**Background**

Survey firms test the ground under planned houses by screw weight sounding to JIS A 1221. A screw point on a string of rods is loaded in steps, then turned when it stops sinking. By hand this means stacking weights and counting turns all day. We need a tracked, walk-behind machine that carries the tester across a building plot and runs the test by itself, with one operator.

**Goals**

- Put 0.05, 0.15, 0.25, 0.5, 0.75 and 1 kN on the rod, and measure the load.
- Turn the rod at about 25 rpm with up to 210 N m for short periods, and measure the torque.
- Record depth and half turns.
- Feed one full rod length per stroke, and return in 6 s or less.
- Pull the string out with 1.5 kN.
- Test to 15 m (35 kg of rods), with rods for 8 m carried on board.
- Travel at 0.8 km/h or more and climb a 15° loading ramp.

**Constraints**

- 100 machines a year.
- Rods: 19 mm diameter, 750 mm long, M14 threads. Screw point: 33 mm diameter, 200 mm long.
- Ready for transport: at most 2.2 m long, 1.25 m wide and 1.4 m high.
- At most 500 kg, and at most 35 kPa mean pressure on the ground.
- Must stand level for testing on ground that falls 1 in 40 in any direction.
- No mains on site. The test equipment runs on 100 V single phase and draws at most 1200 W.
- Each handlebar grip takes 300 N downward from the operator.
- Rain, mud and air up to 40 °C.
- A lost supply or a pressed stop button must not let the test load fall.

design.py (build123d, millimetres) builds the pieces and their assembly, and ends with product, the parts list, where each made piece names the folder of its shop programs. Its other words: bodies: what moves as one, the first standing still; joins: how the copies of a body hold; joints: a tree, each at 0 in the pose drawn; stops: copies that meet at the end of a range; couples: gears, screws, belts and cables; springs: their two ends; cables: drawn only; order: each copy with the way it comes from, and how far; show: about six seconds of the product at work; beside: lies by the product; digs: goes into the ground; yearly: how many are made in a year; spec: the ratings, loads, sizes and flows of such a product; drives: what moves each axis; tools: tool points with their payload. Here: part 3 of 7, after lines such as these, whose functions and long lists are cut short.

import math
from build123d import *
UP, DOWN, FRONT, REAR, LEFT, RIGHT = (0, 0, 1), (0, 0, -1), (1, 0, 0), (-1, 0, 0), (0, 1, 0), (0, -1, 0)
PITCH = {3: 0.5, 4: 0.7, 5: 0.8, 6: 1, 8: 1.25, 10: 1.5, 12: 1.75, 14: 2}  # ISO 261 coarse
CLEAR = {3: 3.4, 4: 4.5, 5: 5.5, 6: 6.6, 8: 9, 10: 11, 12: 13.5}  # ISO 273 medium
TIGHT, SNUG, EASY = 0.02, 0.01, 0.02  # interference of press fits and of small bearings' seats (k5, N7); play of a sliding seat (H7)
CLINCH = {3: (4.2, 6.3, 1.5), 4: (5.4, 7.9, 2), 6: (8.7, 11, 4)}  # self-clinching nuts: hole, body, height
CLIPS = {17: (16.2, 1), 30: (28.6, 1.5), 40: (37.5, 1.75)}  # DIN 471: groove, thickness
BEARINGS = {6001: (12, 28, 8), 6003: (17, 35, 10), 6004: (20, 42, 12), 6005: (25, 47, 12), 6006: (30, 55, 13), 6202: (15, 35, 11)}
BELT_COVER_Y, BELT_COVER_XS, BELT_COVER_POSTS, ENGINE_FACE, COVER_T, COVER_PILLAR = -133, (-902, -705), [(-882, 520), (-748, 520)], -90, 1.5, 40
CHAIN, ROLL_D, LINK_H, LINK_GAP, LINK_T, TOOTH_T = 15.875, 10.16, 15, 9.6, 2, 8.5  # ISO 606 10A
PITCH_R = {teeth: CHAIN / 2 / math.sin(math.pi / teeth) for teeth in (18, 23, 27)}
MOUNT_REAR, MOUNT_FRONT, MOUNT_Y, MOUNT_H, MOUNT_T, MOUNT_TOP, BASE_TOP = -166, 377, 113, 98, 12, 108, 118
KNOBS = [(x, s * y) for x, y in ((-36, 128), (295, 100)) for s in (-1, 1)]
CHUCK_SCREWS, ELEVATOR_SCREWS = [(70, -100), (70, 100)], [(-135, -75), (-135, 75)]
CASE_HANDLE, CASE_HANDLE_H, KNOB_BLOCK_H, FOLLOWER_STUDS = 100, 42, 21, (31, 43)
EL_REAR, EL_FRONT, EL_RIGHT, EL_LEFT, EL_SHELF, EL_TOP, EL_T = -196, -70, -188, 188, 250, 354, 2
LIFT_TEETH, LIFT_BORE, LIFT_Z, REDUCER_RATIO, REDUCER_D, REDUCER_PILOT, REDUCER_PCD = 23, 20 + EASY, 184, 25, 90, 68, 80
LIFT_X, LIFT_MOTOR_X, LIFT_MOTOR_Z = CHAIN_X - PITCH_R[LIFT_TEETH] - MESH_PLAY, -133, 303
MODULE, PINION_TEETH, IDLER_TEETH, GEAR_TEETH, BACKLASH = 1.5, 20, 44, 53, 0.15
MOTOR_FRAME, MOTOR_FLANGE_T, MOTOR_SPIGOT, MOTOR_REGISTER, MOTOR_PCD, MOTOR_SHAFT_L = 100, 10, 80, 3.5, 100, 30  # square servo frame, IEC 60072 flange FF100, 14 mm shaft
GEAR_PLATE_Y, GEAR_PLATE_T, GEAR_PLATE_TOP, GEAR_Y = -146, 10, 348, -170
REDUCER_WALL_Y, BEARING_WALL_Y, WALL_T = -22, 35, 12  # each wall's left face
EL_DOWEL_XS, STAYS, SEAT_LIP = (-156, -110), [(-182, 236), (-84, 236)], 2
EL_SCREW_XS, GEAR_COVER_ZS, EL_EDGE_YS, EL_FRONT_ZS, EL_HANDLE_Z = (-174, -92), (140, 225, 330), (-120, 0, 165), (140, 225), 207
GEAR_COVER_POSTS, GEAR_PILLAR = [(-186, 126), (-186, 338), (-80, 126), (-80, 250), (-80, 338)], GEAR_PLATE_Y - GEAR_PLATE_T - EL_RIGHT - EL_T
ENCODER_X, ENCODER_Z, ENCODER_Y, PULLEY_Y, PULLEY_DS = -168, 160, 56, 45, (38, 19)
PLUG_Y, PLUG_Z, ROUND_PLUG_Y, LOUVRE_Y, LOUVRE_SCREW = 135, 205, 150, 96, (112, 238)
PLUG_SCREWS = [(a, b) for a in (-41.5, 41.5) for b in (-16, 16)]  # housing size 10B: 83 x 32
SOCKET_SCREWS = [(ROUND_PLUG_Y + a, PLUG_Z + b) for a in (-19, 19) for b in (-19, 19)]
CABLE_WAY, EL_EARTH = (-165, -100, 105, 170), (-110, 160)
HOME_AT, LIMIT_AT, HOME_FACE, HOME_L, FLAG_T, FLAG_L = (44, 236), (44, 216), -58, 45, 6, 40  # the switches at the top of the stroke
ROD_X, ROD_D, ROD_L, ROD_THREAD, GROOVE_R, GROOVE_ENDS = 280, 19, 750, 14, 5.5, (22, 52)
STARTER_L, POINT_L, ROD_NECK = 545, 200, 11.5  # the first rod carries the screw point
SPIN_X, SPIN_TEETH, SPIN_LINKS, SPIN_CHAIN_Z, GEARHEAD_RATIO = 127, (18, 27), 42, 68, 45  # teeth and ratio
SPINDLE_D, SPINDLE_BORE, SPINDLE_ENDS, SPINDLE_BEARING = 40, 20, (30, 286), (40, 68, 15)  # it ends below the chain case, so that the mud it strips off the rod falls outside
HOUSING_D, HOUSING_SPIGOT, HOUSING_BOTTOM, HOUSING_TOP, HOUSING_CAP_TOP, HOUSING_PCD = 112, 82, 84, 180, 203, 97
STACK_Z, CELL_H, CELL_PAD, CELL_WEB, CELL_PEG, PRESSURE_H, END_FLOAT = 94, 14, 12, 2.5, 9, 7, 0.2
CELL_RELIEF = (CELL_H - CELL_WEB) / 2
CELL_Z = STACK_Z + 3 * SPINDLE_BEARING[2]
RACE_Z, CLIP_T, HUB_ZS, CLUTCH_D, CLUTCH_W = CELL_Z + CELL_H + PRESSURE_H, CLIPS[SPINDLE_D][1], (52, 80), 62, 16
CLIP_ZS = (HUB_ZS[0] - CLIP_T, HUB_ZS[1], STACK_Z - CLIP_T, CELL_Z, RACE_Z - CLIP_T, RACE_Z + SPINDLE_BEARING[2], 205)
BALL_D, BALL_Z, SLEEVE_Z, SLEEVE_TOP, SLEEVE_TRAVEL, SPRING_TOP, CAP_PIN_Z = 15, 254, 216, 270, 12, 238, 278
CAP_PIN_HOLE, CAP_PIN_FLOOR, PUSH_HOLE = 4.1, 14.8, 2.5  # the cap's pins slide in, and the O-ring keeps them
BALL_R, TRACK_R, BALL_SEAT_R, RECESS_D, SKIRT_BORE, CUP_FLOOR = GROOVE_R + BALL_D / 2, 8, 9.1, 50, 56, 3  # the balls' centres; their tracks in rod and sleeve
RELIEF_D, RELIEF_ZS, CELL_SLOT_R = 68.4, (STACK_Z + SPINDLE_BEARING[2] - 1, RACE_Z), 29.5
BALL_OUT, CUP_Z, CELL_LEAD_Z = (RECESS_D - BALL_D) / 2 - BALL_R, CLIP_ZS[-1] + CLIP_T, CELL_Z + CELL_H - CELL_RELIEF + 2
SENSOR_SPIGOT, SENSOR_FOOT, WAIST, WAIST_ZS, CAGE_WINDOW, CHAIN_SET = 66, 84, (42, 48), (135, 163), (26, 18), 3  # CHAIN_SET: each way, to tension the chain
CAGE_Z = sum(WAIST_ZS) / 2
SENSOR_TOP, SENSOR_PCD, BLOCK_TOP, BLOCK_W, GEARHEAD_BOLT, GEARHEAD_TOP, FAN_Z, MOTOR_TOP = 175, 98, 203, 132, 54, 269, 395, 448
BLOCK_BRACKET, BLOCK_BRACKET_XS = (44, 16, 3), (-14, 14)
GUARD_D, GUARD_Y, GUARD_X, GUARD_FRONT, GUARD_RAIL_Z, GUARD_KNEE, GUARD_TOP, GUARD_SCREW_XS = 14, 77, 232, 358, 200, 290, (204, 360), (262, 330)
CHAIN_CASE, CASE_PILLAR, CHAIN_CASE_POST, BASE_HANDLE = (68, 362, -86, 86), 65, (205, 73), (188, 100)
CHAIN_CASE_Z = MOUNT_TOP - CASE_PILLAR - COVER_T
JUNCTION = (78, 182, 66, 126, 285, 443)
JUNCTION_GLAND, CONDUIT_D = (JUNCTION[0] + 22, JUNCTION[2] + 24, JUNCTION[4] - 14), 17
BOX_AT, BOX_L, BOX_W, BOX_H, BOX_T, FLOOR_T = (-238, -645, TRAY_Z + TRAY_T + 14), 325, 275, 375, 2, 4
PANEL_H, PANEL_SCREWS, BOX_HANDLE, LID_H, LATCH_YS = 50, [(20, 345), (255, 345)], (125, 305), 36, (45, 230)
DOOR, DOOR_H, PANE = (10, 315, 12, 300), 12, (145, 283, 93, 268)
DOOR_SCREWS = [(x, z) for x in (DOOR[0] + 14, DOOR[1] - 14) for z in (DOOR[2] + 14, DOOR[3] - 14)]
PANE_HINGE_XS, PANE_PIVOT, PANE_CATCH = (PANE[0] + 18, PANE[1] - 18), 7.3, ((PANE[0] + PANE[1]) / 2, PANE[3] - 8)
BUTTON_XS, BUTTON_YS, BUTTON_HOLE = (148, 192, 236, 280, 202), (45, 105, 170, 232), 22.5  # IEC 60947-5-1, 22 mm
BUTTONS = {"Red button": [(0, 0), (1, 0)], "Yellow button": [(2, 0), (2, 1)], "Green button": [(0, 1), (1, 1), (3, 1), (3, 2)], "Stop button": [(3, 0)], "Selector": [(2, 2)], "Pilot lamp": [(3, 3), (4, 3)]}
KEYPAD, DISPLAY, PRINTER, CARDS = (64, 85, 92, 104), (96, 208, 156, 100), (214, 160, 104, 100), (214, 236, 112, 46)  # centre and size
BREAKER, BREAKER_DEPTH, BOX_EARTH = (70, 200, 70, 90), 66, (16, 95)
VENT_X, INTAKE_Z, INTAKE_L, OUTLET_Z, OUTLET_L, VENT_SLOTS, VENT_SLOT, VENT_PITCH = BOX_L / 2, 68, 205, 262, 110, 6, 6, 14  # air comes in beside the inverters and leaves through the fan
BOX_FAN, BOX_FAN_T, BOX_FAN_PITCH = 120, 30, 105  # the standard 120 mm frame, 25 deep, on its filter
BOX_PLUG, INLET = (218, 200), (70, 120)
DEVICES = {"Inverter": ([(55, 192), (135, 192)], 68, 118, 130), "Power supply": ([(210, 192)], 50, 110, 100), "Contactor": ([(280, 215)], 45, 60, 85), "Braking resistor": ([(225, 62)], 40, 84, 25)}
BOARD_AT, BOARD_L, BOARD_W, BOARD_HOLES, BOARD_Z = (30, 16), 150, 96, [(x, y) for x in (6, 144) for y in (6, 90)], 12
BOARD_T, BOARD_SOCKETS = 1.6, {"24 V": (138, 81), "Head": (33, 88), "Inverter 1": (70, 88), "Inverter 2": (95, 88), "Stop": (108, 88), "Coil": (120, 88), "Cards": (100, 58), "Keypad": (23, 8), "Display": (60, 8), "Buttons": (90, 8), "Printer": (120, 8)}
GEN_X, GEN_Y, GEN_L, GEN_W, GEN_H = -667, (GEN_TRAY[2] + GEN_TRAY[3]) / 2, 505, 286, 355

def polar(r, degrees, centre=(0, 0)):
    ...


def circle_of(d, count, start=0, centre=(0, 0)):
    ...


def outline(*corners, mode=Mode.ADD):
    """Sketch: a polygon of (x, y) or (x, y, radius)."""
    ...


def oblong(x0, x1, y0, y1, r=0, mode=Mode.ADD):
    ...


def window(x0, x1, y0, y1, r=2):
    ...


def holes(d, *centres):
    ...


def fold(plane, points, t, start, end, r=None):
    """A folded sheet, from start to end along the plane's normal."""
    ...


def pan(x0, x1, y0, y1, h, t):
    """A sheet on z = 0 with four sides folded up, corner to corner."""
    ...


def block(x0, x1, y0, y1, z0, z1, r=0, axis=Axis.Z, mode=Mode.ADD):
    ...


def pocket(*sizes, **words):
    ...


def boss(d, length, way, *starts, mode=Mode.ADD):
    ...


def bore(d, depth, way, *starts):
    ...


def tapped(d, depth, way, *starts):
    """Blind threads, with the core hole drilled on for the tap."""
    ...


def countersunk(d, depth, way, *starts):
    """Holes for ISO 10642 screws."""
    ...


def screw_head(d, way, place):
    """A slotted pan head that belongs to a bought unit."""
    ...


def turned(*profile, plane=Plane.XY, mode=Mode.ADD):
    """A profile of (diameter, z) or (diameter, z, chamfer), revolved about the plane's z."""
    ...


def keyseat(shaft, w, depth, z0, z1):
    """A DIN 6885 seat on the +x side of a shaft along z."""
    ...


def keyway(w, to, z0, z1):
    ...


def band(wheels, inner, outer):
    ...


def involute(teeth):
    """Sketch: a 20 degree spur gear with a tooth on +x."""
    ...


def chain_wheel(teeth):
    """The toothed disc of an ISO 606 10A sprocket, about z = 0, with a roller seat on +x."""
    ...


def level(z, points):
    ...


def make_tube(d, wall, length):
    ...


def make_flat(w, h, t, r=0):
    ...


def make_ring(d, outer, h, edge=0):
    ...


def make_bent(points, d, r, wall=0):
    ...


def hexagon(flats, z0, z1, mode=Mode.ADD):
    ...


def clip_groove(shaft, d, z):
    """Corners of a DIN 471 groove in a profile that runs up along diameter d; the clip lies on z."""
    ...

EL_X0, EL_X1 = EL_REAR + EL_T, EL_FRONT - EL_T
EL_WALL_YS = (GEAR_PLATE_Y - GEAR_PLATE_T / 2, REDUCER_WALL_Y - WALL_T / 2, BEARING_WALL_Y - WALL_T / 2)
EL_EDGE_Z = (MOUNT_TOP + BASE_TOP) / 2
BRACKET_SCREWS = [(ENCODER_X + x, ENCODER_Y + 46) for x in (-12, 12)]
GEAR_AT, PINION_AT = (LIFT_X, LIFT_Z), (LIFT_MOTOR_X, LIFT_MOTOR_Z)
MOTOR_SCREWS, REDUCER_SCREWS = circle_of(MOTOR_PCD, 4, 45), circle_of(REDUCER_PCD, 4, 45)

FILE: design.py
def make_lift_pinion():
    with BuildPart() as p:
        with BuildSketch():
            involute(PINION_TEETH)
        extrude(amount=9, both=True)
        turned((0, -9), (15, -9), (14 - TIGHT, -8.5), (14 - TIGHT, 8.5), (15, 9), (0, 9), mode=Mode.SUBTRACT)
        keyway(5, 9.3, -9, 9)
    return p.part


def make_bored_gear(teeth, d, half, tight):
    with BuildPart() as p:
        with BuildSketch():
            involute(teeth)
        extrude(amount=half, both=True)
        turned((0, -half), (d + 1, -half), (d - tight, 0.5 - half), (d - tight, half - 0.5), (d + 1, half), (0, half), mode=Mode.SUBTRACT)
    return p.part


def make_idler_gear():
    return make_bored_gear(IDLER_TEETH, BEARINGS[6001][1], 8, SNUG)


def make_lift_gear():
    return make_bored_gear(GEAR_TEETH, 40, 12, 2 * TIGHT)


def make_idler_stud():
    with BuildPart() as p:  # from the gear plate's face
        turned((0, -9), (8, -9, 0.8), (8, -2), (6.2, -2), (6.2, 0), (12, 0), (12, 22), (16, 22), (16, 27, 0.5), (0, 27))
        pocket(-9, 9, -1, 1, 25, 27)
    return p.part


def make_idler_collar():
    return make_ring(12.1, 16, 6, 0.3)


CLUTCH_SEAT, CLUTCH_SHOULDER = 17.012, GEAR_PLATE_Y + SEAT_LIP - GEAR_Y  # ground: m5 for the bearing, n6 for the clutches


def make_clutch_shaft():
    with BuildPart() as p:  # z runs to the left from the gears' middle
        turned((0, -15), (CLUTCH_SEAT, -15, 0.5), *clip_groove(17, CLUTCH_SEAT, -13), (CLUTCH_SEAT, CLUTCH_SHOULDER), (21, CLUTCH_SHOULDER), (21, 30), (14, 30), (14, 56, 0.5), (0, 56))
        keyseat(14, 5, 3, 35, 51)
    return p.part


def make_clutch_washer():
    return make_ring(17.4, 22.6, 2 + SEAT_LIP)


REDUCER_L = 106


def make_reducer():
    with BuildPart() as p:  # z runs from its output face to the left
        turned((25.2, 3), (REDUCER_PILOT, 3, 0.5), (REDUCER_PILOT, 0), (REDUCER_D, 0), (REDUCER_D, -REDUCER_L, 2), (30.2, -REDUCER_L), (30.2, -70.2), (60, -70.2), (60, -19.8), (25.2, -19.8))
        bore(6, 12, DOWN, *level(0, REDUCER_SCREWS))
    return p.part


def make_reducer_input():
    with BuildPart() as p:
        turned((14, -REDUCER_L), (30, -REDUCER_L), (30, -70), (59.6, -70), (59.6, -45.2), (0, -45.2), (0, -79), (14, -79))
        keyway(5, 9.3, -REDUCER_L, -79)
    return p.part


def make_reducer_output():
    with BuildPart() as p:
        turned((0, -44.8), (59.6, -44.8), (59.6, -20), (25, -20), (25, 13), (20, 13), (20, 87, 0.5), (0, 87))
        keyseat(20, 6, 3.5, 15, 55)
    return p.part


def make_lift_sprocket():
    with BuildPart() as p:
        chain_wheel(LIFT_TEETH)
        nose = BEARING_WALL_Y - WALL_T + SEAT_LIP
        turned((0, -21), (40, -21, 1), (40, 21, 1), (26, 21), (26, nose), (0, nose))
        turned((0, -21), (21, -21), (LIFT_BORE, -20.5), (LIFT_BORE, nose - 0.5), (21, nose), (0, nose), mode=Mode.SUBTRACT)
        keyway(6, 12.8, -21, nose)
    return p.part


def make_pulley(d, seat, set_screw=0):
    with BuildPart() as p:  # 2 mm pitch
        turned((seat, -6), (d + 5, -6), (d + 5, -4), (d, -4), (d, 4), (d + 5, 4), (d + 5, 6), (seat, 6))
        if set_screw:
            bore(set_screw, d, RIGHT, (0, 0, 0))
    return p.part


def make_set_screw(d, length):
    with BuildPart() as p:  # ISO 4026
        turned((0, -length), (d, -length, 0.7 * PITCH[d]), (d, 0), (0, 0))
    return p.part


def make_encoder_belt():
    with BuildPart() as p:
        with BuildSketch():
            band([(*GEAR_AT, PULLEY_DS[0] / 2), (ENCODER_X, ENCODER_Z, PULLEY_DS[1] / 2)], 0.02, 1.4)
        extrude(amount=3, both=True)
    return p.part


def make_encoder_bracket():
    with BuildPart() as p:
        fold(Plane.YZ, [(0, ENCODER_Z - BASE_TOP + 22), (0, 0), (54, 0)], 2, -22, 22)
        bore(12.5, 2, LEFT, (0, 0, ENCODER_Z - BASE_TOP))
        bore(CLEAR[3], 2, LEFT, *[(x, 0, ENCODER_Z - BASE_TOP) for x in (-16, 16)])
        with BuildSketch():  # slots, to tighten the belt
            with Locations(*[(x - ENCODER_X, y - ENCODER_Y) for x, y in BRACKET_SCREWS]):
                SlotCenterToCenter(4, CLEAR[4])
        extrude(amount=2, mode=Mode.SUBTRACT)
    return p.part


def make_depth_encoder():
    with BuildPart() as p:
        turned((6.1, -2), (12, -2), (12, 0), (40, 0), (40, 34, 1), (0, 34), (0, 20.2), (30, 20.2), (30, 15.8), (6.1, 15.8))
        bore(3, 8, UP, (-16, 0, 0), (16, 0, 0))
    return p.part


def make_encoder_shaft():
    with BuildPart() as p:
        turned((0, -19), (6, -19), (6, 16), (29, 16), (29, 20), (0, 20))
    return p.part


def make_gear_cover():
    with BuildPart() as p:  # x and y as the carriage's x and -z
        pan(EL_REAR, EL_FRONT, -GEAR_PLATE_TOP - EL_T, EL_T - MOUNT_TOP + 6, GEAR_PLATE_Y - EL_RIGHT - 0.3, EL_T)
        for x in (EL_REAR, EL_X1):
            bore(CLEAR[4], EL_T, FRONT, *[(x, -z, EL_WALL_YS[0] - EL_RIGHT) for z in GEAR_COVER_ZS])
        bore(CLEAR[6], EL_T, UP, *[(LIFT_MOTOR_X + s * CASE_HANDLE / 2, -EL_HANDLE_Z, 0) for s in (-1, 1)])
        bore(CLEAR[4], EL_T, UP, *[(x, -z, 0) for x, z in GEAR_COVER_POSTS])
    return p.part

def plug_holes(way, x, y, z):
    """The cut-out of a 10B plug base in a wall across x."""
    pocket(x - 3, x + 3, y - 32.5, y + 32.5, z - 17.5, z + 17.5, r=3, axis=Axis.X)
    bore(CLINCH[4][0], 2, way, *[(x, y + a, z + b) for a, b in PLUG_SCREWS])


def make_elevator_back():
    with BuildPart() as p:
        fold(Plane.XZ, [(EL_X1, EL_SHELF), (EL_REAR, EL_SHELF), (EL_REAR, MOUNT_TOP + 0.5)], EL_T, -EL_LEFT + EL_T + 0.3, -GEAR_PLATE_Y - 1.5)
        bore(CLEAR[4], EL_T, FRONT, *[(EL_REAR, y, EL_EDGE_Z) for y in EL_EDGE_YS])
        bore(CLINCH[4][0], EL_T, FRONT, (EL_REAR, *LOUVRE_SCREW))
        plug_holes(FRONT, EL_REAR, PLUG_Y, PLUG_Z)
        pocket(*CABLE_WAY, EL_SHELF - 3, EL_SHELF + 1, r=10)
        pocket(-140, EL_X1 + 2, -10, 10, EL_SHELF - 3, EL_SHELF + 1, r=1)
        pocket(EL_X1 - 3, EL_X1 + 2, EL_LEFT - 5, EL_LEFT, EL_SHELF - 3, EL_SHELF + 1, r=1)
    return p.part


def make_shelf_grommet():
    with BuildPart() as p:  # from the shelf's underside
        x0, x1, y0, y1 = CABLE_WAY
        block(x0, x1, y0, y1, 0, EL_T, r=10)
        for z in (-1.2, EL_T):
            block(x0 - 2, x1 + 2, y0 - 2, y1 + 2, z, z + 1.2, r=12)
        pocket(x0 + 2, x1 - 2, y0 + 2, y1 - 2, -2, 4, r=8)
    return p.part


def make_home_switch():
    with BuildPart() as p:  # its face lies on z = 0
        turned((0, -HOME_L), (8, -HOME_L, 0.5), (8, 0, 0.5), (0, 0))
    return p.part


def make_elevator_side():
    with BuildPart() as p:
        fold(Plane.XY, [(EL_FRONT, BEARING_WALL_Y - WALL_T - 1), (EL_FRONT, EL_LEFT), (EL_REAR, EL_LEFT)], EL_T, MOUNT_TOP + 0.5, EL_SHELF)
        pocket(EL_X1 - 1, EL_FRONT + 1, 0, 144, MOUNT_TOP - 5, BASE_TOP + 0.5, r=1, axis=Axis.X)
        bore(CLEAR[4], EL_T, RIGHT, *[(x, EL_LEFT, EL_EDGE_Z) for x in EL_SCREW_XS])
        bore(CLEAR[4], EL_T, REAR, *[(EL_FRONT, EL_WALL_YS[2], z) for z in EL_FRONT_ZS])
        bore(CLINCH[4][0], EL_T, REAR, (EL_FRONT, *LOUVRE_SCREW))
        bore(8.5, EL_T, REAR, (EL_FRONT, *HOME_AT), (EL_FRONT, *LIMIT_AT))
        bore(32.3, EL_T, REAR, (EL_FRONT, ROUND_PLUG_Y, PLUG_Z))
        bore(CLINCH[4][0], EL_T, REAR, *[(EL_FRONT, *q) for q in SOCKET_SCREWS])
        bore(CLEAR[6], EL_T, RIGHT, *[(LIFT_MOTOR_X + s * CASE_HANDLE / 2, EL_LEFT, EL_HANDLE_Z) for s in (-1, 1)])
    return p.part


def make_elevator_front():
    with BuildPart() as p:  # a narrow leg runs up beside the motor's flange
        with BuildSketch():
            oblong(GEAR_PLATE_Y + 1.5, REDUCER_WALL_Y + 2, BASE_TOP + 0.5, EL_SHELF, 1)
            oblong(GEAR_PLATE_Y + 1.5, GEAR_PLATE_Y + 2 * MOTOR_FLANGE_T, BASE_TOP + 0.5, GEAR_PLATE_TOP, 1)
            holes(CLEAR[4], *[(EL_WALL_YS[1], z) for z in EL_FRONT_ZS])
        extrude(amount=EL_T)
    return p.part


LOUVRE_LOW = EL_SHELF - 20
LOUVRE_SECTION = [(EL_FRONT + 1.5, LOUVRE_LOW), (EL_FRONT + 1.5, EL_TOP + 2), (EL_REAR + 20, EL_TOP + 2), (EL_REAR - 1.5, EL_TOP - 30), (EL_REAR - 1.5, LOUVRE_LOW)]


def make_brake_cover():
    with BuildPart() as p:
        fold(Plane.XZ, LOUVRE_SECTION, 1.5, -EL_LEFT - 1, -LOUVRE_Y)
        for x in (EL_REAR - 1.5, EL_FRONT):
            bore(CLEAR[4], 1.5, FRONT, (x, *LOUVRE_SCREW))
    return p.part


def make_louvre_plate():
    with BuildPart() as p:
        with BuildSketch():
            outline(*[(x, z, 3) for x, z in LOUVRE_SECTION])
            with Locations((LIFT_MOTOR_X - 6, 292)):
                with GridLocations(50, 12, 2, 5):
                    SlotOverall(42, 6, mode=Mode.SUBTRACT)
        extrude(amount=1.5)
    return p.part


def make_plug_base():
    with BuildPart() as p:  # 10B bulkhead housing with its insert
        block(-46.5, 46.5, -21.7, 21.7, 0, 4, r=4)
        block(-32, 32, -15, 15, -22, 28, r=4)
        block(-35, 35, -19, 19, 4, 20, r=4)
        for y in (-22, 22):  # knuckles of the locking lever, and of the cover, which lies open on the hood
            boss(9, 56, FRONT, (-28, y, 11))
        block(-26, 26, -26, -22, 11, 40, r=5, axis=Axis.Y)
        block(-36, 36, 22, 28, 11, 56, r=6, axis=Axis.Y)
        bore(CLEAR[4], 4, UP, *level(0, PLUG_SCREWS))
    return p.part


def make_plug_hood():
    with BuildPart() as p:
        block(-36.5, 36.5, -21.5, 21.5, 20, 76, r=6)
        turned((0, 76), (32, 76), (32, 92), (36, 92), (36, 97), (33, 97), (33, 99), (36, 99), (36, 108, 3), (0, 108))
        hexagon(36, 78, 86)  # cable gland, with the two screws of its saddle clamp
        boss(7, 34, LEFT, *[(x, -17, 103) for x in (-18, 18)])
        pocket(-32, 32, -15, 15, 20, 28, r=4)
        bore(22.5, 60, DOWN, (0, 0, 108))
    return p.part


def make_round_socket():
    with BuildPart() as p:
        turned((0, -18), (32, -18), (32, 4), (36, 4), (36, 15), (0, 15))
        block(-25, 25, -25, 25, 0, 4, r=5)
        bore(CLEAR[4], 4, UP, *[(y - ROUND_PLUG_Y, z - PLUG_Z, 0) for y, z in SOCKET_SCREWS])
    return p.part


def make_dust_cap(d):
    with BuildPart() as p:  # it hangs on its lanyard while the plug is in
        turned((0, 9.5), (d - 5, 9.5), (d - 5, 0), (d, 0), (d, 12, 2), (0, 12))
    return p.part


def make_round_plug():
    with BuildPart() as p:  # coupling ring, back shell and conduit nut
        turned((0, 15), (36, 15), (36, 6), (42, 6, 0.5), (42, 13), (40, 13), (40, 16), (42, 16), (42, 24, 1), (35, 24), (35, 48, 1), (28, 48), (28, 62, 1), (0, 62))
        hexagon(32, 50, 60)
    return p.part


# ---------------------------------------------------------------- chuck unit
BASE_T = BASE_TOP - MOUNT_TOP
HOUSING_BOLTS, SENSOR_BOLTS = circle_of(HOUSING_PCD, 4, 45, (ROD_X, 0)), circle_of(SENSOR_PCD, 4, 45, (SPIN_X, 0))
GEARHEAD_BOLTS = [(x, y) for x in (-GEARHEAD_BOLT, GEARHEAD_BOLT) for y in (-GEARHEAD_BOLT, GEARHEAD_BOLT)]
BASE_HANDLE_SCREWS = [(BASE_HANDLE[0] + x * CASE_HANDLE / 2, y * BASE_HANDLE[1]) for y in (-1, 1) for x in (-1, 1)]
CHAIN_CASE_POSTS = [(CHAIN_CASE_POST[0], s * CHAIN_CASE_POST[1]) for s in (-1, 1)]
GUARD_SCREWS = [(x, s * GUARD_Y) for s in (-1, 1) for x in GUARD_SCREW_XS]


def make_chuck_base():
    with BuildPart() as p:
        with BuildSketch():
            outline((58, -MOUNT_Y + 1, 3), (376, -MOUNT_Y + 1, 22), (376, MOUNT_Y - 1, 22), (58, MOUNT_Y - 1, 3))
            holes(HOUSING_SPIGOT, (ROD_X, 0))
            for d, centres in ((SENSOR_SPIGOT + 0.3, [(SPIN_X, 0)]), (CLEAR[8], SENSOR_BOLTS)):  # the spin drive slides in these to tension its chain
                with Locations(*centres):
                    SlotCenterToCenter(2 * CHAIN_SET, d, mode=Mode.SUBTRACT)
            holes(CLEAR[6], *HOUSING_BOLTS)
            holes(CLEAR[8], *KNOBS[2:], *CHUCK_SCREWS)
            holes(6, *GUARD_SCREWS, *CHAIN_CASE_POSTS)
        extrude(amount=BASE_T)
        countersunk(6, BASE_T, UP, *level(0, BASE_HANDLE_SCREWS))
    return p.part


def make_chuck_housing():
    with BuildPart() as p:  # from its underside; the roller bearings take the chain's pull, and between them the bore is relieved, so that all thrust passes through the load cell
        outer = SPINDLE_BEARING[1]
        face, top, floor, low, high = [z - HOUSING_BOTTOM for z in (BASE_TOP, HOUSING_TOP, STACK_Z, *RELIEF_ZS)]
        inside = [(outer + EASY, top, 1), (outer + EASY, high), (RELIEF_D, high - 3), (RELIEF_D, low + 0.5), (outer + EASY, low), (outer + EASY, floor), (55, floor)]
        turned((55, 0, 0.5), (HOUSING_SPIGOT - 0.05, 0, 1), (HOUSING_SPIGOT - 0.05, face), (HOUSING_D, face, 0.5), (HOUSING_D, top, 0.5), *inside)
        tapped(6, 12, UP, *level(face, circle_of(HOUSING_PCD, 4, 45)))
        tapped(6, 12, DOWN, *level(top, circle_of(HOUSING_PCD - 5, 4)))
        bore(8, 24, LEFT, (0, outer / 2 - 1, CELL_LEAD_Z - HOUSING_BOTTOM))  # the load cell's lead
        bore(5, 24, FRONT, (outer / 2 - 1, 0, CELL_Z + CELL_PEG - HOUSING_BOTTOM))
    return p.part


def make_housing_cap():
    with BuildPart() as p:
        h, spigot = HOUSING_CAP_TOP - HOUSING_TOP, RACE_Z + SPINDLE_BEARING[2] + END_FLOAT - HOUSING_TOP  # the cap doesn't bear on the load cell
        turned((58, spigot), (SPINDLE_BEARING[1] - 0.05, spigot, 0.5), (SPINDLE_BEARING[1] - 0.05, 0), (HOUSING_D, 0, 0.5), (HOUSING_D, h, 4), (44, h), (44, 14), (55, 14), (55, 0), (58, 0))
        bore(CLEAR[6], h, UP, *level(0, circle_of(HOUSING_PCD - 5, 4)))
        bore(11, 7, DOWN, *level(h, circle_of(HOUSING_PCD - 5, 4)))
    return p.part


def make_load_cell():
    with BuildPart() as p:  # a thin ring that bends between three pads on each face: 580 microstrain under its gauges at 1 kN
        turned((52, 0), (SPINDLE_BEARING[1] - 0.2, 0), (SPINDLE_BEARING[1] - 0.2, CELL_H), (52, CELL_H))
        for z, start in ((0, 60), (CELL_H - CELL_RELIEF, 0)):
            with BuildSketch(Plane.XY.offset(z)):
                Circle(36)
                with PolarLocations(0, 3, start):
                    window(0, 40, -CELL_PAD / 2, CELL_PAD / 2, 0)
            extrude(amount=CELL_RELIEF, mode=Mode.SUBTRACT)
        with PolarLocations(0, 3):  # a set screw's tip in one of these slots stops the ring turning, and leaves it free along the rod
            pocket(CELL_SLOT_R, 45, -2.7, 2.7, 0, CELL_H, r=2.6)
    return p.part


def make_cell_gauge():
    return make_flat(5, 4, 1)  # two grids side by side along the ring; each arm of the full bridge has one grid of each span, so that a load off centre reads true


def make_pressure_plate():
    with BuildPart() as p:
        turned((52, 0, 0.3), (SPINDLE_BEARING[1] - 0.2, 0, 0.5), (SPINDLE_BEARING[1] - 0.2, PRESSURE_H, 0.5), (52, PRESSURE_H, 0.3))
    return p.part


SLEEVE_KEY_Z, SLEEVE_KEY_L, HUB_KEY_Z, HUB_KEY_L = SPRING_TOP, 12, HUB_ZS[0] + 1.5, 25


def make_chuck_shaft():
    with BuildPart() as p:  # z as on the carriage
        (z0, z1), d = SPINDLE_ENDS, SPINDLE_D + SNUG
        grooves = [q for z in CLIP_ZS for q in clip_groove(SPINDLE_D, d, z)]
        turned((SPINDLE_BORE, z0, 1), (d, z0, 1), *grooves, (d, z1, 1), (SPINDLE_BORE, z1, 1))
        keyseat(SPINDLE_D, 10, 5, HUB_KEY_Z, HUB_KEY_Z + HUB_KEY_L)
        keyseat(SPINDLE_D, 6, 3.5, SLEEVE_KEY_Z, SLEEVE_KEY_Z + SLEEVE_KEY_L)
        for angle in (60, 180, 300):  # the drill's cone leaves two lips, which keep each ball out of the bore
            d, radial = BALL_D + 0.1, Plane((0, 0, BALL_Z), UP, (*polar(1, angle), 0))
            turned((0, BALL_SEAT_R - d / 2 / math.tan(math.radians(59))), (d, BALL_SEAT_R), (d, SPINDLE_D), (0, SPINDLE_D), plane=radial, mode=Mode.SUBTRACT)
        for way in (LEFT, RIGHT):  # with the O-ring off, a wire pushes each pin out from the bore
            turned((0, CAP_PIN_FLOOR - 0.3 * CAP_PIN_HOLE), (CAP_PIN_HOLE, CAP_PIN_FLOOR), (CAP_PIN_HOLE, SPINDLE_D), (0, SPINDLE_D), plane=Plane((0, 0, CAP_PIN_Z), UP, way), mode=Mode.SUBTRACT)
            bore(PUSH_HOLE, CAP_PIN_FLOOR, way, (0, 0, CAP_PIN_Z))
    return p.part


def make_chuck_sleeve():
    with BuildPart() as p:  # from its underside
        h, seat, bore_d = SLEEVE_TOP - SLEEVE_Z, SPRING_TOP - SLEEVE_Z, SPINDLE_D + 0.1
        turned((SKIRT_BORE, 0, 0.5), (62, 0, 1), (62, 17), (123, 17, 1), (123, 23, 1), (66, 23), (66, 32, 2), (58, 32), (58, h, 1), (RECESS_D, h), (RECESS_D, h - 8), (bore_d, h - 13), (bore_d, seat), (SKIRT_BORE, seat))
        keyway(6.1, 23, seat, h - 8)
        bore(2 * TRACK_R, h - seat, UP, *level(seat, circle_of(2 * (BALL_R + BALL_D / 2 + 0.05 - TRACK_R), 3, 60)))  # tracks that cup the balls
    return p.part


def make_spring_seat():
    with BuildPart() as p:  # it seats the spring, and its outside guides the sleeve's skirt
        h, bore_d = SPRING_TOP - SLEEVE_TRAVEL - 1 - CUP_Z, SPINDLE_D + 0.05
        turned((bore_d, 0, 0.3), (SKIRT_BORE - 0.1, 0, 0.5), (SKIRT_BORE - 0.1, h, 0.5), (51, h, 0.5), (51, CUP_FLOOR), (bore_d, CUP_FLOOR))
    return p.part


def make_chuck_cap():
    with BuildPart() as p:
        top, pin = SPINDLE_ENDS[1] - SLEEVE_TOP, CAP_PIN_Z - SLEEVE_TOP
        turned((SPINDLE_D + 0.1, 0, 0.5), (58, 0, 0.5), (58, pin - 2.1), (51, pin - 2.1), (51, pin + 2.1), (58, pin + 2.1), (58, top + 7, 6), (SPINDLE_BORE + 1, top + 7), (SPINDLE_BORE + 1, top), (SPINDLE_D + 0.1, top))
        bore(CAP_PIN_HOLE, 60, LEFT, (0, -30, pin))
    return p.part


def make_o_ring():
    with BuildPart() as p:
        Torus(27.5, 2)
    return p.part


def make_ball():
    with BuildPart() as p:
        Sphere(BALL_D / 2)
    return p.part


def make_chuck_spring():
    return make_tube(50, 2.5, SPRING_TOP - CUP_Z - CUP_FLOOR)


def make_chuck_sprocket():
    with BuildPart() as p:
        chain_wheel(SPIN_TEETH[1])
        low, high, seat = HUB_ZS[0] - SPIN_CHAIN_Z, HUB_ZS[1] - SPIN_CHAIN_Z, SPINDLE_D + 2 * EASY
        turned((0, low), (64, low, 1), (64, high, 1), (0, high))
        turned((0, low), (seat + 1, low), (seat, low + 0.5), (seat, high - 0.5), (seat + 1, high), (0, high), mode=Mode.SUBTRACT)
        keyway(10, 23.3, low, high)
    return p.part


def make_motor_sprocket():
    with BuildPart() as p:
        chain_wheel(SPIN_TEETH[0])
        half, lip = CLUTCH_W / 2, -CLUTCH_W / 2 - SEAT_LIP  # it hangs on the one-way bearing by this lip
        turned((0, lip), (74, lip, 0.5), (74, half, 0.5), (0, half))
        turned((0, lip), (54, lip), (54, -half), (CLUTCH_D - TIGHT, -half), (CLUTCH_D - TIGHT, half - 0.5), (CLUTCH_D + 1, half), (0, half), mode=Mode.SUBTRACT)
        keyway(6, 33.1, lip, half)
    return p.part


def spin_pins():
    """The drive chain's pins, the first in front of the rod: in the seats of both sprockets, and evenly spaced between them."""
    small, large = SPIN_TEETH
    wrap = 90 + math.degrees(math.asin((PITCH_R[large] - PITCH_R[small]) / (ROD_X - SPIN_X)))
    front = [polar(PITCH_R[large], 360 * k / large, (ROD_X, 0)) for k in range(int(wrap * large / 360) + 1)]
    rear = [polar(PITCH_R[small], 180 - 360 * k / small, (SPIN_X, 0)) for k in range(int((180 - wrap) * small / 360), -1, -1)]
    links = SPIN_LINKS // 2 + 2 - len(front) - len(rear)
    left = front + [tuple(a + (b - a) * k / links for a, b in zip(front[-1], rear[0])) for k in range(1, links)] + rear
    return left + [(x, -y) for x, y in left[-2:0:-1]]


def make_drive_chain():
    with BuildPart() as p:
        pins = spin_pins()
        for k, (a, b) in enumerate(zip(pins, pins[1:] + pins[:1])):
            z = LINK_GAP / 2 + LINK_T * (k % 2)
            for height in (z, -z - LINK_T):
                with BuildSketch(Plane.XY.offset(height)):
                    SlotArc(Edge.make_line(a, b), LINK_H - 2 * (k % 2))
        extrude(amount=LINK_T, dir=UP)
        boss(ROLL_D, LINK_GAP, UP, *level(-LINK_GAP / 2, pins))
        boss(5.08, 20.3, UP, *level(-10.15, pins))
    return p.part


def make_chain_case():
    with BuildPart() as p:
        pan(*CHAIN_CASE, MOUNT_TOP - CHAIN_CASE_Z - 0.5, COVER_T)
        bore(SPINDLE_D + 2, COVER_T, UP, (ROD_X, 0, 0))
        bore(CLEAR[6], COVER_T, UP, *level(0, CHAIN_CASE_POSTS))
    return p.part


def make_torque_sensor():
    with BuildPart() as p:  # two bearings in its foot take the chain's pull; the gearmotor's reaction shears the four gauged posts of its waist, 390 microstrain at 45 degrees at the rated torque
        (bore_d, waist), seat, floor = WAIST, BEARINGS[6006][1] - TIGHT, BEARINGS[6006][2]
        foot, low, high, h = [z - BASE_TOP for z in (SENSOR_FOOT, *WAIST_ZS, SENSOR_TOP)]
        outside = [(SENSOR_SPIGOT, foot, 1), (SENSOR_SPIGOT, 0), (122, 0, 0.5), (122, 10), (SENSOR_SPIGOT, 10), (SENSOR_SPIGOT, low), (waist, low), (waist, high), (114, high), (114, h, 0.5), (49.95, h), (49.95, h + 3, 0.5)]
        turned((seat, foot, 0.5), *outside, (bore_d, h + 3), (bore_d, floor), (seat, floor))
        for plane in (Plane.XZ, Plane.YZ):
            with BuildSketch(plane):
                with Locations((0, CAGE_Z - BASE_TOP)):
                    RectangleRounded(*CAGE_WINDOW, 5)
            extrude(amount=waist, both=True, mode=Mode.SUBTRACT)
        bore(8, 10, UP, *level(0, circle_of(SENSOR_PCD, 4, 45)))
        bore(8, 12, DOWN, *level(h, circle_of(SENSOR_PCD, 4, 45)))
    return p.part


def make_torque_gauge():
    with BuildPart() as p:  # a shear gauge, bent to the middle of a post: its two grids lie at +45 and -45 degrees, and all eight make one full bridge
        half = 3.5
        turned((WAIST[1] + 0.04, -7), (WAIST[1] + 2, -7), (WAIST[1] + 2, 7), (WAIST[1] + 0.04, 7))
        with BuildSketch(Plane.YZ):
            outline((0, -1 - half), (half, -1), (half, 1 + half), (0, 1), (-half, 1 + half), (-half, -1))
        extrude(amount=WAIST[1], mode=Mode.INTERSECT)
    return p.part


def make_grommet():
    with BuildPart() as p:
        turned((4.5, -3.5), (8.1, -3.5, 0.5), (8.1, 0), (12, 0), (12, 1.5, 0.5), (4.5, 1.5))
    return p.part


def make_sensor_cover():
    with BuildPart() as p:
        boss(120, SENSOR_TOP - BASE_TOP - 10.4, UP, (0, 0, 0))
        bore(115, SENSOR_TOP, UP, (0, 0, 0))
        bore(8, 6, LEFT, (0, 55, 18))
    return p.part


def make_motor_block():
    with BuildPart() as p:
        h = BLOCK_TOP - SENSOR_TOP
        with BuildSketch():
            RectangleRounded(BLOCK_W, BLOCK_W, 5)
            holes(50, (0, 0))
            holes(CLEAR[8], *circle_of(SENSOR_PCD, 4, 45))
            holes(8, *GEARHEAD_BOLTS)
        extrude(amount=h)
        bore(15, 9, DOWN, *level(h, circle_of(SENSOR_PCD, 4, 45)))
        tapped(4, 9, LEFT, *[(x, -BLOCK_W / 2, BLOCK_BRACKET[1] / 2 + 1) for x in BLOCK_BRACKET_XS])
    return p.part


def make_block_bracket():
    with BuildPart() as p:
        with BuildSketch():
            RectangleRounded(*BLOCK_BRACKET[:2], 3)
            holes(CLEAR[4], *[(x, 0) for x in BLOCK_BRACKET_XS])
            holes(8, (0, 0))
        extrude(amount=BLOCK_BRACKET[2])
    return p.part


CLUTCH_Z, CLUTCH_KEY_L = SPIN_CHAIN_Z - CLUTCH_W / 2, 22
DRIVE_CLIP_Z = CLUTCH_Z - CLIPS[30][1]


def make_drive_shaft():
    with BuildPart() as p:  # z as on the carriage
        seat, d = BASE_TOP + BEARINGS[6006][2], 30 + SNUG
        turned((0, 54), (d, 54, 1), *clip_groove(30, d, DRIVE_CLIP_Z), (d, seat), (36, seat, 0.5), (36, BLOCK_TOP - 4, 0.5), (25, BLOCK_TOP - 4), (25, 240, 1), (0, 240))
        keyseat(25, 8, 4, 205, 237)
        keyseat(30, 8, 3.1, CLUTCH_Z + 1, CLUTCH_Z + 1 + CLUTCH_KEY_L)  # DIN 6885-3
    return p.part


def make_spin_clutch():
    with BuildPart() as p:  # the outer ring of a CSK30PP; its sprags lock when the motor turns the rod to the right
        turned((44.4, 0), (CLUTCH_D, 0, 0.5), (CLUTCH_D, CLUTCH_W, 0.5), (44.4, CLUTCH_W))
        pocket(29, 32, -3, 3, 0, CLUTCH_W)
    return p.part


def make_spin_clutch_race():
    with BuildPart() as p:
        turned((30, 0, 0.5), (44, 0), (44, CLUTCH_W), (30, CLUTCH_W, 0.5))
        keyway(8, 17, 0, CLUTCH_W)
    return p.part


def make_drive_spacer():
    with BuildPart() as p:  # it slides on over the clutch's key
        h = SENSOR_FOOT - CLUTCH_Z - CLUTCH_W
        turned((30.1, 0, 0.3), (38, 0, 0.3), (38, h, 0.3), (30.1, h, 0.3))
        keyway(8.2, 17.1, 0, h)
    return p.part


def make_bearing_spacer():
    return make_ring(30.1, 38, BASE_TOP - SENSOR_FOOT - BEARINGS[6006][2], 0.3)


def make_gearhead():
    with BuildPart() as p:
        h = GEARHEAD_TOP - BLOCK_TOP
        block(-65, 65, -65, 65, 0, 10, r=8)
        block(-60, 60, -60, 60, 10, h, r=42)
        block(-61, 61, -61, 61, h - 10, h, r=43)
        boss(49.9, 3, DOWN, (0, 0, 0))
        turned((0, -3), (40.2, -3), (40.2, 39.8), (90, 39.8), (90, 54.2), (14.2, 54.2), (14.2, h), (0, h), mode=Mode.SUBTRACT)
        bore(CLEAR[8], 10, UP, *level(0, GEARHEAD_BOLTS))
    return p.part


def make_gearhead_output():
    with BuildPart() as p:
        turned((25, -4), (40, -4), (40, 40), (89.6, 40), (89.6, 54), (0, 54), (0, 38), (25, 38))
        keyway(8, 15.8, -4, 38)
    return p.part


def make_spin_motor():
    with BuildPart() as p:
        h = FAN_Z - GEARHEAD_TOP
        with BuildSketch():
            RectangleRounded(118, 118, 42)
            with PolarLocations(64, 40, 4.5):
                Rectangle(24, 4.5, mode=Mode.SUBTRACT)
        extrude(amount=h)
        block(-26, 26, -60, -40, 22, h)
        block(-30, 30, 40, JUNCTION[2], 22, h)
        bore(14.1, h, UP, (0, 0, 0))
        bore(66, 90.4, UP, (0, 0, 17.8))
        bore(5, 10, RIGHT, *[(0, JUNCTION[2], z) for z in (45, 105)])
    return p.part


def make_spin_rotor():
    with BuildPart() as p:
        turned((0, -11.6), (14, -11.6), (14, 18), (65.4, 18), (65.4, 108), (14, 108), (14, 160), (0, 160))
    return p.part


def make_fan_cover():
    with BuildPart() as p:
        h = MOTOR_TOP - FAN_Z
        block(-61, 61, -61, 61, 0, h, r=43)
        chamfer(p.edges().group_by(Axis.Z)[-1], 10)
        bore(96, h - 3, UP, (0, 0, 0))
        for x, y in circle_of(130, 4, 30):
            boss(8, 5, (x, y, 0), (x, y, 12))
        with PolarLocations(30, 12):
            pocket(-12, 12, -3, 3, h - 4, h + 1)
    return p.part


def make_junction_box():
    with BuildPart() as p:
        x0, x1, y0, y1, z0, z1 = JUNCTION
        block(x0, x1, y0, y1 - 14, z0, z1, r=4, axis=Axis.Y)
        pocket(x0 + 2, x1 - 2, y0 + 2, y1, z0 + 2, z1 - 2, r=2, axis=Axis.Y)
        bore(CLEAR[5], 2, LEFT, *[(SPIN_X, y0, GEARHEAD_TOP + z) for z in (45, 105)])
        bore(14, 2, LEFT, (SPIN_X, y0, GEARHEAD_TOP + 75))
        boss(24, 14, UP, JUNCTION_GLAND)
        with BuildSketch(Plane(JUNCTION_GLAND).offset(2)):
            RegularPolygon(14, 6, major_radius=False)
        extrude(amount=9)
        bore(CONDUIT_D + 0.5, 16, UP, JUNCTION_GLAND)
        bore(7, 2, UP, *[(x1 - x, y0 + 22, z0) for x in (16, 34)])
    return p.part


def make_junction_lid():
    with BuildPart() as p:
        x0, x1, y0, y1, z0, z1 = JUNCTION
        block(x0, x1, y1 - 14, y1, z0, z1, r=4, axis=Axis.Y)
        chamfer(p.edges().group_by(Axis.Y)[-1], 1)
        pocket(x0 + 2, x1 - 2, y1 - 14, y1 - 2, z0 + 2, z1 - 2, r=2, axis=Axis.Y)
        for x, z in [(x, z) for x in (x0 + 7, x1 - 7) for z in (z0 + 7, z1 - 7)]:  # its four captive screws
            boss(11, 12, LEFT, (x, y1 - 14, z))
            bore(8, 3, RIGHT, (x, y1, z))
            screw_head(6.5, LEFT, (x, y1 - 3, z))
    return p.part


def make_gauge_amplifier():
    with BuildPart() as p:
        block(-15, 15, -40, 40, 0, 22, r=2)
    return p.part


GUARD_FOOT_Z = BASE_TOP + 4
HOOP_SIDE = [(0, 0), (0, GUARD_KNEE - GUARD_FOOT_Z), (GUARD_TOP[0] - GUARD_X, GUARD_TOP[1] - GUARD_FOOT_Z)]
GUARD_HOOP_PATH = [(x, -GUARD_Y, z) for x, z in HOOP_SIDE] + [(x, GUARD_Y, z) for x, z in HOOP_SIDE[::-1]]
GUARD_RAIL_PATH = [(0, 0, 0), (0, 0, GUARD_RAIL_Z - GUARD_FOOT_Z), (GUARD_X + GUARD_D / 2 - GUARD_FRONT, 0, GUARD_RAIL_Z - GUARD_FOOT_Z)]


def make_guard_hoop():
    return make_bent(GUARD_HOOP_PATH, GUARD_D, 28, 1.5)


def make_guard_rail():
    return make_bent(GUARD_RAIL_PATH, GUARD_D, 28, 1.5)


def make_guard_bar():
    return make_tube(12, 0, 2 * GUARD_Y - GUARD_D)


def make_guard_foot():
    with BuildPart() as p:
        with BuildSketch():
            oblong(-11, GUARD_FRONT - GUARD_X + 11, -10, 10, 6)
            holes(CLEAR[6], *[(x - GUARD_X, 0) for x in GUARD_SCREW_XS])
        extrude(amount=4)
    return p.part


def make_rod(length=ROD_L):
    with BuildPart() as p:
        turned((0, 0), (ROD_D, 0, 0.5), (ROD_D, length, 0.5), (ROD_NECK, length), (ROD_NECK, length + 3), (ROD_THREAD, length + 3), (ROD_THREAD, length + 20, 1.5), (0, length + 20))
        fillet(p.edges().filter_by(GeomType.CIRCLE).filter_by(lambda e: abs(2 * e.radius - ROD_NECK) < 0.01), 1)  # the thread's relief, DIN 76
        tapped(ROD_THREAD, 23, UP, (0, 0, 0))
        low, high = length - GROOVE_ENDS[1], length - GROOVE_ENDS[0]
        for x, y in circle_of(2 * (GROOVE_R + TRACK_R), 3):
            with BuildSketch(Plane((x, y, 0), FRONT, RIGHT)):
                outline((0, low - TRACK_R), (TRACK_R, low - TRACK_R, TRACK_R), (TRACK_R, high + TRACK_R, TRACK_R), (0, high + TRACK_R))
            revolve(axis=Axis((x, y, 0), UP), mode=Mode.SUBTRACT)
    return p.part


def make_starter_rod():
    return make_rod(STARTER_L)


def make_screw_point():
    with BuildPart() as p:  # JIS A 1221: 200 long, 33 across, one twist to the right
        sections = [(0, 2), (25, 10), (50, 17), (75, 24), (100, 29), (125, 33), (150, 33), (175, 24)]
        for (z0, d0), (z1, d1) in zip(sections, sections[1:]):
            for z, d in ((z0, d0), ((z0 + z1) / 2, (d0 + d1) / 2)):
                with BuildSketch(Plane.XY.offset(z)):
                    RegularPolygon(d / 2, 4, rotation=1.8 * z)
        with BuildSketch(Plane.XY.offset(175)):
            RegularPolygon(12, 4, rotation=1.8 * 175)
        loft()
        turned((0, 174), (16, 174), (ROD_D, 180), (ROD_D, 200), (ROD_THREAD, 200), (ROD_THREAD, 220), (0, 220))
    return p.part


def make_ground_plate():
    with BuildPart() as p:
        with BuildSketch():
            RectangleRounded(110, 110, 8)
            window(-18, 80, -18, 18, 17.9)
        extrude(amount=6)
    return p.part


# ---------------------------------------------------------------- control box
SKIRT, RIM_GAP = BOX_T + 0.6, 3  # the panel's play round the shell, and over its rim
BUTTON_PLACES = {name: [(BUTTON_XS[i], BUTTON_YS[j]) for i, j in places] for name, places in BUTTONS.items()}
ALL_BUTTONS = [q for places in BUTTON_PLACES.values() for q in places]
DEVICE_SCREWS = [(x, y + s * (length / 2 + 7)) for places, _, length, _ in DEVICES.values() for x, y in places for s in (-1, 1)]
FAN_SCREWS = [(a * BOX_FAN_PITCH / 2, b * BOX_FAN_PITCH / 2) for a in (-1, 1) for b in (-1, 1)]

BOARD_POSTS = [(BOARD_AT[0] + x, BOARD_AT[1] + y) for x, y in BOARD_HOLES]
FEET = [(x, y) for x in (22, BOX_L - 22) for y in (22, BOX_W - 22)]
PANE_HINGE_SCREWS = [(x, PANE[2] + z) for z in (10, -10) for x in PANE_HINGE_XS]


def bezel_screws(x, y, length, width):
    return [(x + a * (length / 2 - 5), y + b * (width / 2 - 5)) for a in (-1, 1) for b in (-1, 1)]


def bezel_window(x, y, length, width):
    return x - length / 2 + 10, x + length / 2 - 10, y - width / 2 + 10, y + width / 2 - 10


def make_box_shell():
    with BuildPart() as p:
        fold(Plane.XY, [(BOX_L, 0), (BOX_L, BOX_W), (0, BOX_W), (0, 0)], BOX_T, 0, BOX_H - BOX_T - RIM_GAP)
        for x in (0, BOX_L - BOX_T):
            bore(CLINCH[4][0], BOX_T, FRONT, *[(x, y, z) for y, z in PANEL_SCREWS])
            bore(CLEAR[6], BOX_T, FRONT, *[(x, BOX_HANDLE[0] + s * CASE_HANDLE / 2, BOX_HANDLE[1]) for s in (-1, 1)])
        plug_holes(FRONT, 0, *BOX_PLUG)
        bore(16.2, BOX_T, FRONT, (0, *INLET))
        pocket(-1, 3, *bezel_window(*BREAKER), r=2, axis=Axis.X)
        bore(CLINCH[3][0], BOX_T, FRONT, *[(0, y, z) for y, z in bezel_screws(*BREAKER)])
        for middle, length in ((INTAKE_Z, INTAKE_L), (OUTLET_Z, OUTLET_L)):
            for z in (middle + VENT_PITCH * (k - (VENT_SLOTS - 1) / 2) for k in range(VENT_SLOTS)):
                pocket(VENT_X - length / 2, VENT_X + length / 2, BOX_W - 3, BOX_W + 1, z - VENT_SLOT / 2, z + VENT_SLOT / 2, r=2.9, axis=Axis.Y)
        bore(CLEAR[4], BOX_T, RIGHT, *[(VENT_X + x, BOX_W, OUTLET_Z + z) for x, z in FAN_SCREWS])
    return p.part


def make_vent_filter():
    return make_flat(INTAKE_L + 20, 96, 5, 4)


def make_box_fan():
    with BuildPart() as p:  # it blows out through its filter, which lies on z = 0; its blades and mat aren't drawn
        half, throat = BOX_FAN / 2, BOX_FAN - 4
        block(-half, half, -half, half, 0, BOX_FAN_T, r=5)
        bore(throat, BOX_FAN_T, UP, (0, 0, 0))
        boss(44, BOX_FAN_T - 7, UP, (0, 0, 5))
        with PolarLocations(0, 4, 45):  # the motor's struts
            block(0, half, -3, 3, 5, 8)
        bore(4, 10, UP, *level(0, FAN_SCREWS))
    return p.part


def make_box_floor():
    with BuildPart() as p:
        with BuildSketch():
            oblong(BOX_T, BOX_L - BOX_T, BOX_T, BOX_W - BOX_T, 3)
            holes(4, *DEVICE_SCREWS, BOX_EARTH)
            holes(4.2, *BOARD_POSTS)
        extrude(amount=FLOOR_T)
    return p.part


def make_box_front():
    with BuildPart() as p:
        with BuildSketch():
            oblong(BOX_T, BOX_L - BOX_T, 0, BOX_H - BOX_T - RIM_GAP)
            for unit in (PRINTER, CARDS):
                window(*bezel_window(*unit))
                holes(CLINCH[3][0], *bezel_screws(*unit))
            holes(CLINCH[4][0], *DOOR_SCREWS)
        extrude(amount=BOX_T)
    return p.part


def make_box_door():
    with BuildPart() as p:  # x and y as the box's x and -z
        pan(DOOR[0], DOOR[1], -DOOR[3], -DOOR[2], DOOR_H, BOX_T)
        pocket(PANE[0] + 6, PANE[1] - 6, -PANE[3] + 16, -PANE[2] - 4, -1, 3, r=4)
        bore(CLEAR[4], BOX_T, UP, *[(x, -z, 0) for x, z in DOOR_SCREWS])
        bore(CLINCH[4][0], BOX_T, UP, *[(x, -z, 0) for x, z in PANE_HINGE_SCREWS[2:]])
    return p.part


def make_box_window():
    with BuildPart() as p:
        with BuildSketch():
            oblong(*PANE, 3)
            holes(CLEAR[4], *PANE_HINGE_SCREWS[:2])
            holes(8.2, PANE_CATCH)
        extrude(amount=3)
    return p.part


def make_window_catch():
    with BuildPart() as p:  # the magnet's face lies on z = 0
        turned((0, 0), (8, 0), (8, 3), (12, 3), (12, 4.5), (7, 5), (7, 7), (11, 8), (11, 11, 1), (0, 11))
    return p.part


def make_window_hinge():
    with BuildPart() as p:  # the door's leaf, with the pin
        block(-11, 11, -17, -3, 0, 5)
        for x in (-11, 4.2):
            block(x, x + 6.8, -4, -0.5, 3.2, 6)
            boss(5, 6.8, FRONT, (x, 0, PANE_PIVOT))
        boss(2, 22, FRONT, (-11, 0, PANE_PIVOT))
        bore(CLEAR[4], 5, UP, (0, -10, 0))
    return p.part


def make_window_leaf():
    with BuildPart() as p:
        block(-11, 11, 3, 17, 3, 5)
        block(-4, 4, 0.5, 4, 3.2, 6)
        boss(5, 8, FRONT, (-4, 0, PANE_PIVOT))
        bore(2.1, 8, FRONT, (-4, 0, PANE_PIVOT))
        bore(CLEAR[4], 5, UP, (0, 10, 0))
    return p.part


def make_box_panel():
    with BuildPart() as p:  # x and y as the box's x and -y
        pan(-SKIRT, BOX_L + SKIRT, -BOX_W - SKIRT, SKIRT, PANEL_H, BOX_T)
        bore(BUTTON_HOLE, BOX_T, UP, *[(x, -y, 0) for x, y in ALL_BUTTONS])
        for x, y, length, width in (KEYPAD, DISPLAY):
            pocket(*bezel_window(x, -y, length, width), -1, 3, r=2)
            bore(CLINCH[3][0], BOX_T, UP, *level(0, bezel_screws(x, -y, length, width)))
        for x in (-SKIRT, BOX_L + SKIRT - BOX_T):
            bore(CLEAR[4], BOX_T, FRONT, *[(x, -y, BOX_H - z) for y, z in PANEL_SCREWS])
    return p.part


def make_panel_gasket():
    with BuildPart() as p:  # under the panel, as sold: the shell's rim squeezes it by a third
        block(-0.4, BOX_L + 0.4, -0.4, BOX_W + 0.4, -1.5 * RIM_GAP, 0, r=2)
        chamfer(p.edges().group_by(Axis.Z)[-1], 1.2)
        pocket(8, BOX_L - 8, 8, BOX_W - 8, -2 * RIM_GAP, 1, r=2)
    return p.part


def make_box_lid():
    with BuildPart() as p:  # x and y as the box's x and -y; its rim stands on the panel's flat, and it lifts straight off; the latches' bails aren't drawn
        pan(BOX_T, BOX_L - BOX_T, BOX_T - BOX_W, -BOX_T, LID_H, 1.5)
    return p.part


def make_latch_keeper():
    with BuildPart() as p:
        block(-9, 9, -8, 8, 0, 2, r=2)
        block(-6, 6, -8, -5, 2, 8)
        block(-6, 6, -8, -1, 6, 8)
    return p.part


def make_toggle_latch():
    with BuildPart() as p:
        block(-11, 11, -28, 24, 0, 3, r=3)
        block(-8, 8, -30, 14, 3, 13, r=3, axis=Axis.X)
        boss(4, 30, FRONT, (-15, 4, 8))
    return p.part


def make_push_button(kind="button"):
    with BuildPart() as p:
        head = {"button": [(32, 0), (32, 6), (30, 7), (30, 20, 3), (0, 20)], "stop": [(30, 0), (30, 16), (20, 16), (20, 21), (40, 21), (40, 28), (30, 32), (0, 33)],
                "lamp": [(44, 0), (44, 2), (30, 2), (28, 12), (16, 18), (0, 19)], "selector": [(44, 0), (44, 2), (29, 2), (27, 10), (0, 10)]}[kind]
        turned((0, -45), (22, -45), (22, 0), *head)
        if kind == "selector":
            block(-4, 4, -13, 13, 10, 28, r=3)
    return p.part


def make_bezel_unit(x, y, length, width, depth, keys=0, slots=()):
    with BuildPart() as p:
        block(-length / 2, length / 2, -width / 2, width / 2, 0, 3, r=3)
        block(*bezel_window(0, 0, length - 1, width - 1), -depth, 0, r=2)
        bore(CLEAR[3], 3, UP, *level(0, bezel_screws(0, 0, length, width)))
        if keys:
            with GridLocations(17, 19, keys, keys):
                block(-6.5, 6.5, -7.5, 7.5, 3, 5)
        else:
            pocket(*bezel_window(0, 0, length - 4, width - 4), 2, 3, r=2)
        for slot in slots:
            pocket(*slot, -6, 3, r=1)
    return p.part


CARD_SLOTS = [(-41, -15, -9, -5), (-6, 40, -10, -3), (-41, -21, -1, 10)]  # SD, CF, DE-9


def make_device(name):
    with BuildPart() as p:
        _, width, length, height = DEVICES[name]
        block(-width / 2, width / 2, -length / 2, length / 2, 0, height, r=3)
        block(-12, 12, -length / 2 - 13, length / 2 + 13, 0, 3, r=3)
        bore(CLEAR[4], 3, UP, (0, -length / 2 - 7, 0), (0, length / 2 + 7, 0))
        pocket(-width / 2 + 5, width / 2 - 5, -length / 2, -length / 2 + 16, height - 14, height)  # terminals
    return p.part


def make_controller_board():
    with BuildPart() as p:
        with BuildSketch():
            oblong(0, BOARD_L, 0, BOARD_W)
            holes(3.2, *BOARD_HOLES)
        extrude(amount=BOARD_T)
    return p.part


def make_gland():
    with BuildPart() as p:
        turned((9, -8), (16, -8), (16, 0), (15.2, 0), (15.2, 5.5), (21.2, 5.5), (21.2, 19), (15.2, 25), (9, 25))
        hexagon(19, 0, 3.5)
        bore(9, 4, UP, (0, 0, 0))
    return p.part


# ---------------------------------------------------------------- generator
def generator_end(grow=0, mode=Mode.ADD):
    """Sketch: the case's section across its length."""
    half, low, high = GEN_W / 2 + grow, -grow, GEN_H + grow
    outline((-half + 8, low, 22), (half - 8, low, 22), (half + 1, 240, 400), (half - 22, high, 60), (22 - half, high, 60), (-half - 1, 240, 400), mode=mode)
